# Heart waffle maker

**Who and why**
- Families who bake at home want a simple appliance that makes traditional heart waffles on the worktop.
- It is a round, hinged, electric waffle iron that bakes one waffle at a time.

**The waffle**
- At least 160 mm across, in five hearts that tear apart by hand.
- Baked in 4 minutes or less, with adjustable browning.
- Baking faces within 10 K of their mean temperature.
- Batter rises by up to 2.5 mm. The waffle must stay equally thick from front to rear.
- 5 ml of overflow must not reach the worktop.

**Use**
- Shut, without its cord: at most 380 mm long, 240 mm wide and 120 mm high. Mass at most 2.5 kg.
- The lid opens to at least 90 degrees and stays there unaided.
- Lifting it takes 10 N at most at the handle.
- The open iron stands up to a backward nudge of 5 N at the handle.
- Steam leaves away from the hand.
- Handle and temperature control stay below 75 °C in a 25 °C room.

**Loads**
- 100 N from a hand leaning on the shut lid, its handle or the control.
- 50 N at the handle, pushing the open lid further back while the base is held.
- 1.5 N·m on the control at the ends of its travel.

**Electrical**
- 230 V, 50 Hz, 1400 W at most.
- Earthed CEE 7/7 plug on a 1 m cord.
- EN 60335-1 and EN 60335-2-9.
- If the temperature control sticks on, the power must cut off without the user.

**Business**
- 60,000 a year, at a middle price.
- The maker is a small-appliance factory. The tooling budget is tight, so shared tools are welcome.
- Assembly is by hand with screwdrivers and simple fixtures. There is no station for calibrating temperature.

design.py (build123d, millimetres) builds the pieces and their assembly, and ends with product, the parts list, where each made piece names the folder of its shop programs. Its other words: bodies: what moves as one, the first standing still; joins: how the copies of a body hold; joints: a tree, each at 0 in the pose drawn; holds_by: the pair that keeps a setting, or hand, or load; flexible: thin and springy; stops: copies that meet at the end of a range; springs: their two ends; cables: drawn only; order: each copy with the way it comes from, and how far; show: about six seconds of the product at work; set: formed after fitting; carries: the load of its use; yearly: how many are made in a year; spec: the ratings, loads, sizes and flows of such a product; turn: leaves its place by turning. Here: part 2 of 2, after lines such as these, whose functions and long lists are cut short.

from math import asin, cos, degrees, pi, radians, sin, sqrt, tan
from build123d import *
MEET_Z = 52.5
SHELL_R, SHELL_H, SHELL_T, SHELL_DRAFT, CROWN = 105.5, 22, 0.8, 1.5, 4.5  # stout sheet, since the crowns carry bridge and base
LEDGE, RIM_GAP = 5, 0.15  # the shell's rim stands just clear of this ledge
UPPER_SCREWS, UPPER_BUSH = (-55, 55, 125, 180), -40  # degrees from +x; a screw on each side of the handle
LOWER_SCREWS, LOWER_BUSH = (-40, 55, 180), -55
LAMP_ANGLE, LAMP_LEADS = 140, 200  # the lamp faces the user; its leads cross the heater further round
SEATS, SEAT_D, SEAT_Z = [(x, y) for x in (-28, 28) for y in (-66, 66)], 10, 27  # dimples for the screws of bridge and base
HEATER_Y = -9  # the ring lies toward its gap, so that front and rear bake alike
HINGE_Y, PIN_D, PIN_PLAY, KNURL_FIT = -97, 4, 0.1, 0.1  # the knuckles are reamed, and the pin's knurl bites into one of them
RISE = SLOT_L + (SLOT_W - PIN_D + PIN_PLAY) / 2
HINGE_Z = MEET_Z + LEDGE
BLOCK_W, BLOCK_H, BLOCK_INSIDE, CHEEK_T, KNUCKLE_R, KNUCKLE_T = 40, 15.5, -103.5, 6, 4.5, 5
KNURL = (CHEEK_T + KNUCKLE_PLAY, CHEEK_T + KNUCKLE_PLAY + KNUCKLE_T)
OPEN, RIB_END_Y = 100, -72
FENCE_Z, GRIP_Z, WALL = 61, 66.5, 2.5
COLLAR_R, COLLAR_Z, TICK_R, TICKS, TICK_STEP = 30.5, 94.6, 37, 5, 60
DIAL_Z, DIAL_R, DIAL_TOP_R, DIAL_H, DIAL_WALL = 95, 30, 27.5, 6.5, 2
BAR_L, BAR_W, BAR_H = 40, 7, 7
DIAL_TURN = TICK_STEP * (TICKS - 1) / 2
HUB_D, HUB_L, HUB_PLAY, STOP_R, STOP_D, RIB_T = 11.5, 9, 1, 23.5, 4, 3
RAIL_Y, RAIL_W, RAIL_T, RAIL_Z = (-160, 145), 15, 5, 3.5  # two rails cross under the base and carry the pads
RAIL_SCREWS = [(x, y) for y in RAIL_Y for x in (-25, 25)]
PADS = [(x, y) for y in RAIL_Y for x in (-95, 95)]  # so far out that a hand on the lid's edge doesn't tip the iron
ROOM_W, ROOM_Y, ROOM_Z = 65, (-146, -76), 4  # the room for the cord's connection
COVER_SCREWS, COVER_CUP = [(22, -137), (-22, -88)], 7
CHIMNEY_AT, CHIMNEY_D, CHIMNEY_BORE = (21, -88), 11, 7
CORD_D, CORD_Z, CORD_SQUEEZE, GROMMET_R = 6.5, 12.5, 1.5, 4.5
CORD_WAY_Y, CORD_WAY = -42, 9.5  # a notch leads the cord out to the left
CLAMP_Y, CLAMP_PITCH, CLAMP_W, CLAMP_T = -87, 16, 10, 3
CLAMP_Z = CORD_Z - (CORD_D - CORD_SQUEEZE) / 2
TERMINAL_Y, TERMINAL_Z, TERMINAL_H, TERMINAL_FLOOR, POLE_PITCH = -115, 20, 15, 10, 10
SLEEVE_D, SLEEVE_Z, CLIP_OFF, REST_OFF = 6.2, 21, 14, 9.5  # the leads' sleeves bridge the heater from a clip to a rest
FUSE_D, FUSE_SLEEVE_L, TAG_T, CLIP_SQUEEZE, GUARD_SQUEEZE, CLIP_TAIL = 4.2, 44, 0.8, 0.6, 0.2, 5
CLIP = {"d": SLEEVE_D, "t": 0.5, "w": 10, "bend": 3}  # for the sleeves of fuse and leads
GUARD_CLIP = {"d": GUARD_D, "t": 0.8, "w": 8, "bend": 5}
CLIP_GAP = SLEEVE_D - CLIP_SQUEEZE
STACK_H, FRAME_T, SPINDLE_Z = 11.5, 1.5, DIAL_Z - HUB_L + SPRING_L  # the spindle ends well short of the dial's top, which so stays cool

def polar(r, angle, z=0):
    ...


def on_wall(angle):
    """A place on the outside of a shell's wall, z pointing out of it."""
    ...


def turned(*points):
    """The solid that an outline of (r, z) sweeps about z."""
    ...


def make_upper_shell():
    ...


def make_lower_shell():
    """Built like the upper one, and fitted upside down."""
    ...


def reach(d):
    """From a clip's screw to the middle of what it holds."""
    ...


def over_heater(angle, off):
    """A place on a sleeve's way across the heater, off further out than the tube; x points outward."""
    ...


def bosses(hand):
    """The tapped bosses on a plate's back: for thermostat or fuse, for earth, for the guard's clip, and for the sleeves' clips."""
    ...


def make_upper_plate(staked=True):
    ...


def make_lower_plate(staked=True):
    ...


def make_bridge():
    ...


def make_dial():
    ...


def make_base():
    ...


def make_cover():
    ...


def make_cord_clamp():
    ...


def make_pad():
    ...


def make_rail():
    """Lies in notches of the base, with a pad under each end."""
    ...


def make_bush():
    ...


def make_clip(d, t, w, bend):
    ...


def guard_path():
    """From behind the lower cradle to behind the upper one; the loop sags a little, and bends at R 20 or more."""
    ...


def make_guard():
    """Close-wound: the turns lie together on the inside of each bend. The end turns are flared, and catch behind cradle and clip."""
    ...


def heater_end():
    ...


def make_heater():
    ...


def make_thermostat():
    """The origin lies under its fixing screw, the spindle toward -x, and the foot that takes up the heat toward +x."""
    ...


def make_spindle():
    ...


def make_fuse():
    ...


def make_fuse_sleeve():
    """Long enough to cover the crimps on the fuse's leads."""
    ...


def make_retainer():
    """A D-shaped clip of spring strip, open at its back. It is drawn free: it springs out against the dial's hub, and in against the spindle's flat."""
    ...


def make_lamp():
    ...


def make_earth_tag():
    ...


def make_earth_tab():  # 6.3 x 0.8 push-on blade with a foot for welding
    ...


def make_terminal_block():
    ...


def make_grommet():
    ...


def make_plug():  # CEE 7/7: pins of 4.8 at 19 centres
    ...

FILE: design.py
def make_screw(length, button=False, tapping=False):
    """3 mm: a button head with a socket, or a pan head with a cross."""
    r, high, point = (2.85, 1.65, 0.35) if button else (2.8, 2.4, 1.2 if tapping else 0.35)
    with BuildPart() as part:
        with BuildSketch(Plane.XZ):
            with BuildLine():
                Polyline((1.4, high), (0, high), (0, -length), (1.5 - point, -length), (1.5, (2 if tapping else 1) * point - length), (1.5, 0), (r, 0), (r, high - 1.4))
                RadiusArc((r, high - 1.4), (1.4, high), -3)
            make_face()
        revolve()
        with BuildSketch(Plane.XY.offset(high)):
            if button:
                RegularPolygon(1, 6, major_radius=False)
            else:
                Rectangle(2.6, 0.7)
                Rectangle(0.7, 2.6)
        extrude(amount=-1.1, mode=Mode.SUBTRACT)
    return part.part


def pin_outline():
    """The end nearer to the knurl, which goes in last, lies at z = 0."""
    shank, knurl = (PIN_D - PIN_PLAY) / 2, (PIN_D + KNURL_FIT) / 2
    return [(0, 0), (shank - 0.4, 0), (shank, 0.4), (shank, KNURL[0] - 0.3), (knurl, KNURL[0]), (knurl, KNURL[1]), (shank, KNURL[1] + 0.3),
            (shank, BLOCK_W - 0.4), (shank - 0.4, BLOCK_W), (0, BLOCK_W)]


def make_pin():
    return turned(*pin_outline())


UPPER = Pos(0, 0, MEET_Z)
LOWER = UPPER * Rot(0, 180, 0)
DOWN = Rot(180, 0, 0)
RING = Pos(0, HEATER_Y)
THERMOSTAT, UPPER_TAG, UPPER_GUARD, UPPER_CLIP, LAMP_CLIP = [UPPER * boss for boss in bosses(1)]
FUSE_CLIP, LOWER_TAG, LOWER_GUARD, LOWER_CLIP = [LOWER * boss for boss in bosses(-1)]
CLIPS, GUARD_CLIPS = [FUSE_CLIP, LOWER_CLIP, UPPER_CLIP, LAMP_CLIP], [LOWER_GUARD, UPPER_GUARD]
TAGS = [LOWER_TAG * Rot(0, 0, -90), UPPER_TAG * Rot(0, 0, -90)]
FUSE = FUSE_CLIP * Pos(reach(SLEEVE_D), 0, -CLIP_GAP / 2) * Rot(90, 0, 0)
TABS = [side * Pos(-10, 0, LEDGE + SHELL_H + CROWN - SHELL_T) for side in (LOWER, UPPER)]  # the welds lie under base and bridge
LAMP = UPPER * on_wall(LAMP_ANGLE)
PLUG_AT = (-105, 60, 18.3)

if __name__ == "__main__":
    heater, bush, pad, rail, tag, tab = make_heater(), make_bush(), make_pad(), make_rail(), make_earth_tag(), make_earth_tab()
    clip, guard_clip = make_clip(**CLIP), make_clip(**GUARD_CLIP)
    button, short, long = make_screw(6, button=True), make_screw(5), make_screw(16)
    tapping = {length: make_screw(length, tapping=True) for length in (8, 10, 12, 16)}
    assembly = Compound(children=[
        make_base(),  # Base-1
        make_cover(),  # Cover-1
        Pos(0, CLAMP_Y, CLAMP_Z) * make_cord_clamp(),  # Cord clamp-1
        Pos(0, ROOM_Y[1] - WALL / 2, CORD_Z) * Rot(-90, 0, 0) * make_grommet(),  # Cord grommet-1
        Pos(0, TERMINAL_Y, TERMINAL_Z - TERMINAL_H) * make_terminal_block(),  # Terminal block-1
        Pos(*PLUG_AT) * Rot(-90, 0, 0) * make_plug(),  # Mains plug-1
        *[Pos(*at) * pad for at in PADS],  # Pad
        *[Pos(0, y, RAIL_Z) * rail for y in RAIL_Y],  # Foot rail
        LOWER * make_lower_shell(),  # Lower shell-1
        LOWER * make_lower_plate(),  # Lower plate-1
        LOWER * RING * heater,  # Heater-1
        FUSE * make_fuse(),  # Thermal fuse-1
        FUSE * make_fuse_sleeve(),  # Fuse sleeve-1
        LOWER * on_wall(180 - LOWER_BUSH) * bush,  # Bush-1
        Pos(-BLOCK_W / 2, HINGE_Y, HINGE_Z) * Rot(0, 90, 0) * make_pin(),  # Hinge pin-1
        make_guard(),  # Wire guard-1
        UPPER * make_upper_plate(),  # Upper plate-1
        UPPER * RING * heater,  # Heater-2
        THERMOSTAT * make_thermostat(),  # Thermostat-1
        make_spindle(),  # Thermostat spindle-1
        *[at * clip for at in CLIPS],  # Clip
        *[at * guard_clip for at in GUARD_CLIPS],  # Guard clip
        *[at * tag for at in TAGS],  # Earth tag
        *[at * tab for at in TABS],  # Earth tab
        UPPER * make_upper_shell(),  # Upper shell-1
        UPPER * on_wall(UPPER_BUSH) * bush,  # Bush-2
        LAMP * make_lamp(),  # Signal lamp-1
        make_bridge(),  # Bridge-1
        Pos(0, 0, DIAL_Z) * make_dial(),  # Dial-1
        Pos(0, 0, DIAL_Z - HUB_L) * make_retainer(),  # Dial retainer-1
        *[LOWER * on_wall(180 - a) * button for a in LOWER_SCREWS],  # Shell screw
        *[UPPER * on_wall(a) * button for a in UPPER_SCREWS],  # Shell screw
        *[side * Pos(x, y, SEAT_Z - SHELL_T) * DOWN * tapping[8] for side in (LOWER, UPPER) for x, y in SEATS],  # Seat screw
        *[at * Pos(0, 0, TAG_T) * short for at in TAGS],  # Earth screw
        *[at * Pos(0, 0, CLIP["t"]) * short for at in CLIPS],  # Clip screw
        *[at * Pos(0, 0, GUARD_CLIP["t"]) * short for at in GUARD_CLIPS],  # Guard screw
        THERMOSTAT * Pos(0, 0, STACK_H) * long,  # Thermostat screw-1
        *[Pos(s * POLE_PITCH / 2, TERMINAL_Y, TERMINAL_Z - TERMINAL_FLOOR) * DOWN * tapping[16] for s in (-1, 1)],  # Terminal screw
        *[Pos(s * CLAMP_PITCH / 2, CLAMP_Y, CLAMP_Z - CLAMP_T) * DOWN * tapping[10] for s in (-1, 1)],  # Clamp screw
        *[Pos(*at, COVER_CUP - WALL) * DOWN * tapping[10] for at in COVER_SCREWS],  # Cover screw
        *[Pos(*at, RAIL_Z) * DOWN * tapping[12] for at in RAIL_SCREWS],  # Rail screw
    ])


def spot(place, *at):
    return (place * Pos(*at)).position


def lead(colour, *points, d=1.8):
    """A fine-stranded lead of 0.75 mm2, insulated for 250 C, or a glass-fibre sleeve for 450 C, through points; those above the plates' meeting plane move with the lid."""
    points = [Vector(p) for p in points]
    legs = [(b - a).normalized() for a, b in zip(points, points[1:])]
    ways = [(a + b).normalized() for a, b in zip([legs[0], *legs], [*legs, legs[-1]])]
    return {"d": d, "finish": colour, "through": [["lid" if p.Z > MEET_Z else "frame", list(p), list(w)] for p, w in zip(points, ways)]}


def bridged(side, angle, k=None):
    """A sleeve's way outward across the heater, or that of its k-th lead."""
    aside = polar(0 if k is None else 1.3, 45 + 90 * (k or 0))
    return [spot(side * over_heater(angle, off), 0, aside.X, aside.Y) for off in (-CLIP_OFF - 6, -CLIP_OFF, 0, REST_OFF)]


def up_guard(k=None):
    """The way of the sleeve that lines the guard, from clip to clip, or that of the k-th of the four single leads that lie loose in it."""
    path, aside = guard_path(), polar(0 if k is None else 1.3, 45 + 90 * (k or 0))
    loop = [path @ (n / 12) + (0.7 * aside.X, 0.7 * aside.X, aside.Y) for n in range(13)]
    return [*bridged(LOWER, 180 - LOWER_BUSH, k), *loop, *bridged(UPPER, UPPER_BUSH, k)[::-1]]

def to_lamp(k=None):
    """The lamp's sleeve, or its k-th lead. Its slack lies outside the heater, and lets the hood be plugged on before it is lowered."""
    slack = [(84, 0, SLEEVE_Z), (93, -12, 14), (88, -26, 11), (76, -38, 13), (68, -50, 19)]
    start = [(-10, -22 + (k or 0), 73), (-28, -14 + (k or 0), 73)]
    return [*start, *bridged(UPPER, LAMP_LEADS, k), *[polar(r, LAMP_LEADS + turn, MEET_Z + z + (k or 0) / 2) for r, turn, z in slack]]


def up_chimney(k):
    """From the k-th pole of the terminal block into the lower shell, and along its floor under the heater's gap."""
    at, x = Vector(*CHIMNEY_AT) + polar(1.3, 120 * k), (k - 1) * POLE_PITCH
    z = TERMINAL_Z - TERMINAL_H / 2
    return [(x, TERMINAL_Y - 6, z), (x, TERMINAL_Y - 12, z), (x + 6, TERMINAL_Y - 16, z - 2 * k + 2), (21 + 2 * k, TERMINAL_Y - 8, z - 2), at + (0, -7, 11), at + (0, 0, 18), at + (0, 0, 29),
            *[Vector(p) + polar(1.3, 120 * k) for p in FLOOR_WAY]]


def core(k):
    """From the end of the cord's sheath to the k-th pole. Earth, in the middle, has a loop, so that it would tear off last."""
    z, loop = TERMINAL_Z - TERMINAL_H / 2, [(-2, CLAMP_Y - 10, 6), (2, CLAMP_Y - 14, 6)] if k == 1 else []
    return [(0, CLAMP_Y - 7, CORD_Z), *loop, ((k - 1) * POLE_PITCH, TERMINAL_Y + 11, z), ((k - 1) * POLE_PITCH, TERMINAL_Y + 6, z)]


def pin_of(side, hand):
    """A heater's terminal, on which its leads are welded, and a point from which they come."""
    end = heater_end()
    return [spot(side * RING, hand * p.X, p.Y, p.Z) for p in (end @ 1 + (end % 1) * 11, end @ 1 + (end % 1) * 18)]


def copies(name, first, last):
    return [f"{name}-{k}" for k in range(first, last + 1)]


def put(names, way=(0, 0, 1), travel=40):
    return {"put": [names] if isinstance(names, str) else names, "from": list(way), "travel": travel}


def outward(angle, up):
    return polar(cos(radians(SHELL_DRAFT)), angle, up * sin(radians(SHELL_DRAFT)))


BELOW = (0, 0, -1)
FLOOR_WAY = [(14, -80, 30), (4, -68, 27), (0, -52, 26), (0, -40, 26)]
LIVE, SWITCHED, NEUTRAL, EARTH, SLEEVE = "brown silicone", "red silicone", "blue silicone", "green-yellow silicone", "white fabric"
PHENOLIC = {"material": "bakelite", "finish": "#2b2c2e plastic"}
CAST = {"material": "aluminium A380", "finish": "#303032 paint"}  # the dark coat is PTFE
BRUSHED = {"material": "stainless steel 430", "finish": "stainless steel"}
SWITCH = "adjustable bimetal thermostat 250 V 10 A, 130 to 190 C"  # at its foot; while baking, the face over the heater is 20 K hotter

product = {
    "name": "Heart waffle iron",
    "yearly": 60000,
    "pieces": {
        "Base": {"folder": "base", **PHENOLIC},
        "Cover": {"folder": "cover", **PHENOLIC},
        "Bridge": {"folder": "bridge", **PHENOLIC},
        "Dial": {"folder": "dial", **PHENOLIC},
        "Cord clamp": {"folder": "cord_clamp", "material": "PA6-GF30 V0", "finish": "black plastic"},
        "Pad": {"folder": "pad", "material": "rubber EPDM", "finish": "black rubber"},
        "Foot rail": {"folder": "foot_rail", "material": "aluminium 6060", "finish": "#2b2c2e paint"},
        "Bush": {"folder": "bush", "material": "silicone", "finish": "#e4e4e2 plastic"},
        "Lower shell": {"folder": "lower_shell", **BRUSHED},
        "Upper shell": {"folder": "upper_shell", **BRUSHED},
        "Lower plate": {"folder": "lower_plate", "set": True, **CAST},
        "Upper plate": {"folder": "upper_plate", "set": True, **CAST},
        "Clip": {"folder": "clip", "material": "stainless spring steel 301", "finish": "stainless steel", "flexible": True},
        "Guard clip": {"folder": "guard_clip", "material": "stainless spring steel 301", "finish": "stainless steel", "flexible": True},
        "Hinge pin": {"folder": "pin", "material": "stainless steel 420", "finish": "stainless steel"},
        "Wire guard": {"bought": "close-wound cable guard spring 11.5 x 1 with flared ends, stainless", "material": "stainless spring steel 301", "finish": "stainless steel", "flexible": True},
        "Heater": {"bought": "tubular heater 8 mm, 230 V 600 W, last 25 mm at each end unheated", "material": "stainless steel 304", "finish": "stainless steel", "grams": 83},
        "Thermostat": {"bought": SWITCH, "material": "mild steel S235", "finish": "zinc steel", "grams": 14},
        "Thermostat spindle": {"bought": SWITCH, "material": "stainless steel 303", "finish": "stainless steel", "grams": 3},
        "Thermal fuse": {"bought": "thermal fuse 257 C 250 V 10 A, holds 220 C", "material": "brass C260", "finish": "nickel", "grams": 1},
        "Fuse sleeve": {"bought": "heat-stabilised silicone tube 4 x 6, 44 long", "material": "silicone", "finish": "white rubber", "grams": 1},
        "Dial retainer": {"bought": "knob spring clip for a 6 mm D shaft, 20 N to pull off", "material": "spring steel", "finish": "blackened steel", "flexible": True},
        "Signal lamp": {"bought": "snap-in neon indicator lamp 8 mm, 230 V 0.3 W, T200", "material": "PPS-GF40", "finish": "#d8401e plastic", "grams": 2},
        "Terminal block": {"bought": "ceramic terminal block, 3 poles, 250 V 16 A", "material": "ceramic", "finish": "white plastic", "grams": 20},
        "Earth tag": {"bought": "serrated earth ring terminal M3", "material": "brass C260", "finish": "nickel", "grams": 1},
        "Earth tab": {"bought": "earth weld tab 6.3 x 0.8, stainless", "material": "stainless steel 430", "finish": "stainless steel", "grams": 1},
        "Cord grommet": {"bought": "cord grommet with bend relief, for 6.5 mm flex", "material": "rubber EPDM", "finish": "black rubber", "grams": 1},
        "Mains plug": {"bought": "mains plug CEE 7/7 250 V 16 A, moulded on 1 m of H05RR-F 3G0.75", "material": "PVC", "finish": "black plastic", "grams": 45},
        "Shell screw": {"bought": "ISO7380 M3x6", "material": "stainless steel 304", "finish": "stainless steel"},
        "Earth screw": {"bought": "ISO7045 M3x5"},
        "Clip screw": {"bought": "ISO7045 M3x5"},
        "Guard screw": {"bought": "ISO7045 M3x5"},
        "Thermostat screw": {"bought": "ISO7045 M3x16"},
        "Seat screw": {"bought": "TAPPING 3x8"},
        "Clamp screw": {"bought": "TAPPING 3x10"},
        "Cover screw": {"bought": "TAPPING 3x10"},
        "Rail screw": {"bought": "TAPPING 3x12"},
        "Terminal screw": {"bought": "TAPPING 3x16"},
    },
    "bodies": {
        "frame": ["Base-1"],
        "lid": ["Upper plate-1", "Hinge pin-1", "Heater-2", "Thermostat-1", "Thermostat screw-1", "Earth tag-2", "Earth screw-2", *copies("Clip", 3, 4), *copies("Clip screw", 3, 4),
                "Guard clip-2", "Guard screw-2", "Upper shell-1", "Bush-2", "Earth tab-2", "Signal lamp-1", "Bridge-1", *copies("Shell screw", 4, 7), *copies("Seat screw", 5, 8)],
        "dial": ["Dial-1", "Dial retainer-1", "Thermostat spindle-1"],
    },
    "joins": [
        ["Lower plate-1", "Heater-1", "stake"], ["Upper plate-1", "Heater-2", "stake"],
        ["Hinge pin-1", "Upper plate-1", "press"],
        ["Earth tab-1", "Lower shell-1", "weld"], ["Earth tab-2", "Upper shell-1", "weld"],  # spot welds
        ["Fuse sleeve-1", "Thermal fuse-1", "press"],  # the tube is stretched over the fuse
        ["Dial retainer-1", "Dial-1", "clamp"], ["Dial retainer-1", "Thermostat spindle-1", "clamp"], ["Signal lamp-1", "Upper shell-1", "snap"],
        *[[f"Pad-{k}", f"Foot rail-{(k + 1) // 2}", "press"] for k in range(1, 5)],
    ],
    "joints": [
        {"name": "lid", "type": "turn-slide", "on": "frame", "moves": "lid", "at": [0, HINGE_Y, HINGE_Z], "axis": [0, 0, 1], "about": [1, 0, 0],
         "range": {"turn": [0, OPEN], "slide": [0, RISE]}, "holds_by": "hand"},
        {"name": "dial", "type": "hinge", "on": "lid", "moves": "dial", "at": [0, 0, DIAL_Z], "axis": [0, 0, 1], "range": [-DIAL_TURN, DIAL_TURN],
         "holds_by": ["Thermostat-1", "Thermostat spindle-1"]},
    ],
    "stops": [
        *[{"joint": joint, "at": end, "between": ["Upper plate-1", "Lower plate-1"]} for joint, end in (("lid.turn", 0), ("lid.turn", OPEN), ("lid.slide", 0))],
        {"joint": "lid.slide", "at": RISE, "between": ["Hinge pin-1", "Lower plate-1"]},
        *[{"joint": "dial", "at": end, "between": ["Dial-1", "Bridge-1"]} for end in (-DIAL_TURN, DIAL_TURN)],
    ],
    # The guard only bends with the lid, and is not there to lift it
    "springs": [{"copy": "Wire guard-1", "from": ["frame", list(guard_path() @ 0)], "to": ["lid", list(guard_path() @ 1)]}],

    "cables": [
        lead("black rubber", (0, CLAMP_Y - 7, CORD_Z), (0, -62, CORD_Z), (-8, CORD_WAY_Y - 5, 8), (-28, CORD_WAY_Y, 4.5), (-46, CORD_WAY_Y, 3.6), (-84, -20, 3.4), (-102, 25, 10),
             Vector(PLUG_AT) - (0, 10, 0), PLUG_AT, d=CORD_D),
        lead(LIVE, *core(0)), lead(EARTH, *core(1)), lead(NEUTRAL, *core(2)),
        *[lead(SLEEVE, *way, d=SLEEVE_D) for way in (up_guard(), [*to_lamp(), spot(LAMP, 0, 0, -28)], FLOOR_WAY)],
        # Live: fuse, thermostat, then both heaters and the lamp side by side
        lead(LIVE, *up_chimney(0), (0, -33, 33), spot(FUSE, 0, 0, 26), spot(FUSE, 0, 0, 17)),
        lead(LIVE, spot(FUSE, 0, 0, -17), spot(FUSE, 0, 0, -26), (14, 26, 35), (20, -16, 33), *up_guard(0),
             (26, -14, 74), (25, 20, 72), spot(THERMOSTAT, 0, -20, 4.4), spot(THERMOSTAT, 0, -13, 4.4)),
        lead(SWITCHED, spot(THERMOSTAT, 0, 13, 6.6), spot(THERMOSTAT, 0, 20, 6.6), (-24, 14, 73), (-16, -20, 71), *pin_of(UPPER, -1)[::-1]),
        lead(SWITCHED, *pin_of(LOWER, -1), (18, -30, 33), *up_guard(1), (24, -22, 74), (2, -26, 73), *pin_of(UPPER, -1)[::-1]),
        lead(NEUTRAL, *up_chimney(2), (-6, -30, 29), *pin_of(LOWER, 1)[::-1]),
        lead(NEUTRAL, *pin_of(LOWER, 1), (-4, -30, 32), (16, -27, 30), *up_guard(2), (24, -26, 72), *pin_of(UPPER, 1)[::-1]),
        *[lead(colour, *pin_of(UPPER, hand), *to_lamp(1 + hand), spot(LAMP, 0, 2 * hand, -30), spot(LAMP, 0, 2 * hand, -24), d=1.2)
          for colour, hand in ((SWITCHED, -1), (NEUTRAL, 1))],
        # Earth: the lower plate; from there the lower shell, the upper plate and its shell. The shells' leads have a loop for fitting; bare clips bond the guard to both plates.
        lead(EARTH, *up_chimney(1), (12, -24, 27), (32, -16, 32), spot(TAGS[0], 18, 0, 3), spot(TAGS[0], 12, 0, 1.9)),
        lead(EARTH, spot(TAGS[0], 12, 0, 1.9), spot(TAGS[0], 18, 0, 4), (48, -18, 29), (62, 10, 26), (46, 34, 25), (46, 6, 26), spot(TABS[0], -26, 0, -3.4), spot(TABS[0], -18, 0, -3.4)),
        lead(EARTH, spot(TAGS[0], 12, 0, 1.9), spot(TAGS[0], 18, 0, 4), (27, -24, 33), *up_guard(3), (33, -20, 72), spot(TAGS[1], 18, 0, 4), spot(TAGS[1], 12, 0, 1.9)),
        lead(EARTH, spot(TAGS[1], 12, 0, 1.9), spot(TAGS[1], 18, 0, 4), (20, -18, 78), (-20, -24, 79), (-44, -10, 80), spot(TABS[1], -26, 0, -3.4), spot(TABS[1], -18, 0, -3.4)),
    ],
    "order": [
        {"group": "fuse", "steps": [{"put": ["Thermal fuse-1"]}, put("Fuse sleeve-1", (0, -1, 0), 50)]},
        {"group": "lower iron", "steps": [{"put": ["Lower plate-1"]}, put("Heater-1", BELOW), put("@fuse", BELOW), put("Clip-1", BELOW), put("Clip screw-1", BELOW)]},
        {"group": "upper iron", "steps": [{"put": ["Upper plate-1"]}, put("Heater-2"), put(["Thermostat-1", "Thermostat spindle-1"]), put("Thermostat screw-1")]},
        # The guard takes its bushes, sleeve and leads on the bench, and is sprung into the cradles of the hinged plates, which are wired while both backs lie open.
        {"group": "link", "steps": [{"put": ["Wire guard-1"]}, put("Bush-1", -outward(LOWER_BUSH, -1), 25), put("Bush-2", -outward(UPPER_BUSH, 1), 25)]},
        {"group": "irons", "steps": [
            {"put": ["@lower iron"]}, put("@upper iron"), put("Hinge pin-1", (-1, 0, 0), 120), put("@link", polar(1, (LOWER_BUSH + UPPER_BUSH) / 2), 30),
            put(["Guard clip-2", "Clip-3", "Clip-4", "Earth tag-2"]), put(["Guard screw-2", "Clip screw-3", "Clip screw-4", "Earth screw-2"]),
            put(["Guard clip-1", "Clip-2", "Earth tag-1"], BELOW), put(["Guard screw-1", "Clip screw-2", "Earth screw-1"], BELOW)]},
        {"group": "hood", "steps": [
            {"put": ["Upper shell-1"]}, put("Earth tab-2", BELOW), put("Signal lamp-1", outward(LAMP_ANGLE, 1)), put("Bridge-1"), put(copies("Seat screw", 5, 8), BELOW)]},
        {"group": "bowl", "steps": [{"put": ["Lower shell-1"]}, put("Earth tab-1")]},
        {"group": "knob", "steps": [{"put": ["Dial-1"]}, put("Dial retainer-1", BELOW)]},
        {"put": ["Base-1"]}, put("@bowl"), put(copies("Seat screw", 1, 4)),
        put("@irons", travel=60), *[put(f"Shell screw-{k + 1}", outward(a, -1), 15) for k, a in enumerate(LOWER_SCREWS)],
        put("@hood", travel=60), *[put(f"Shell screw-{k + 4}", outward(a, 1), 15) for k, a in enumerate(UPPER_SCREWS)], put("@knob"),
        put("Terminal block-1", BELOW), put(copies("Terminal screw", 1, 2), BELOW), put("Cord grommet-1", BELOW), put("Mains plug-1"),
        put("Cord clamp-1", BELOW), put(copies("Clamp screw", 1, 2), BELOW), put("Cover-1", BELOW), put(copies("Cover screw", 1, 2), BELOW),
        put(copies("Foot rail", 1, 2), BELOW), put(copies("Rail screw", 1, 4), BELOW), put(copies("Pad", 1, 4), BELOW),
    ],
    "show": [
        {"move": {"dial": -TICK_STEP}, "seconds": 1}, {"light": True, "seconds": 0.8}, {"move": {"lid.turn": OPEN}, "seconds": 1.8},
        {"light": True, "seconds": 0.6}, {"move": {"lid.turn": 0}, "seconds": 1.5}, {"move": {"dial": 0}, "seconds": 0.6},
    ],
    "spec": {"volts": 230, "watts": 1200, "size": [None, None, DIAL_Z + DIAL_H + BAR_H], "grams": 2300, "hot": {"Heater-1": 280, "Heater-2": 280},
             "loads": [{"joint": "lid.turn", "newtons": 50}, {"joint": "dial", "newton_metres": 1.5}]},
    "carries": [{"on": ["Bridge-1"], "newtons": 100}, {"on": ["Dial-1"], "newtons": 100}],  # a hand that leans on the lid
}
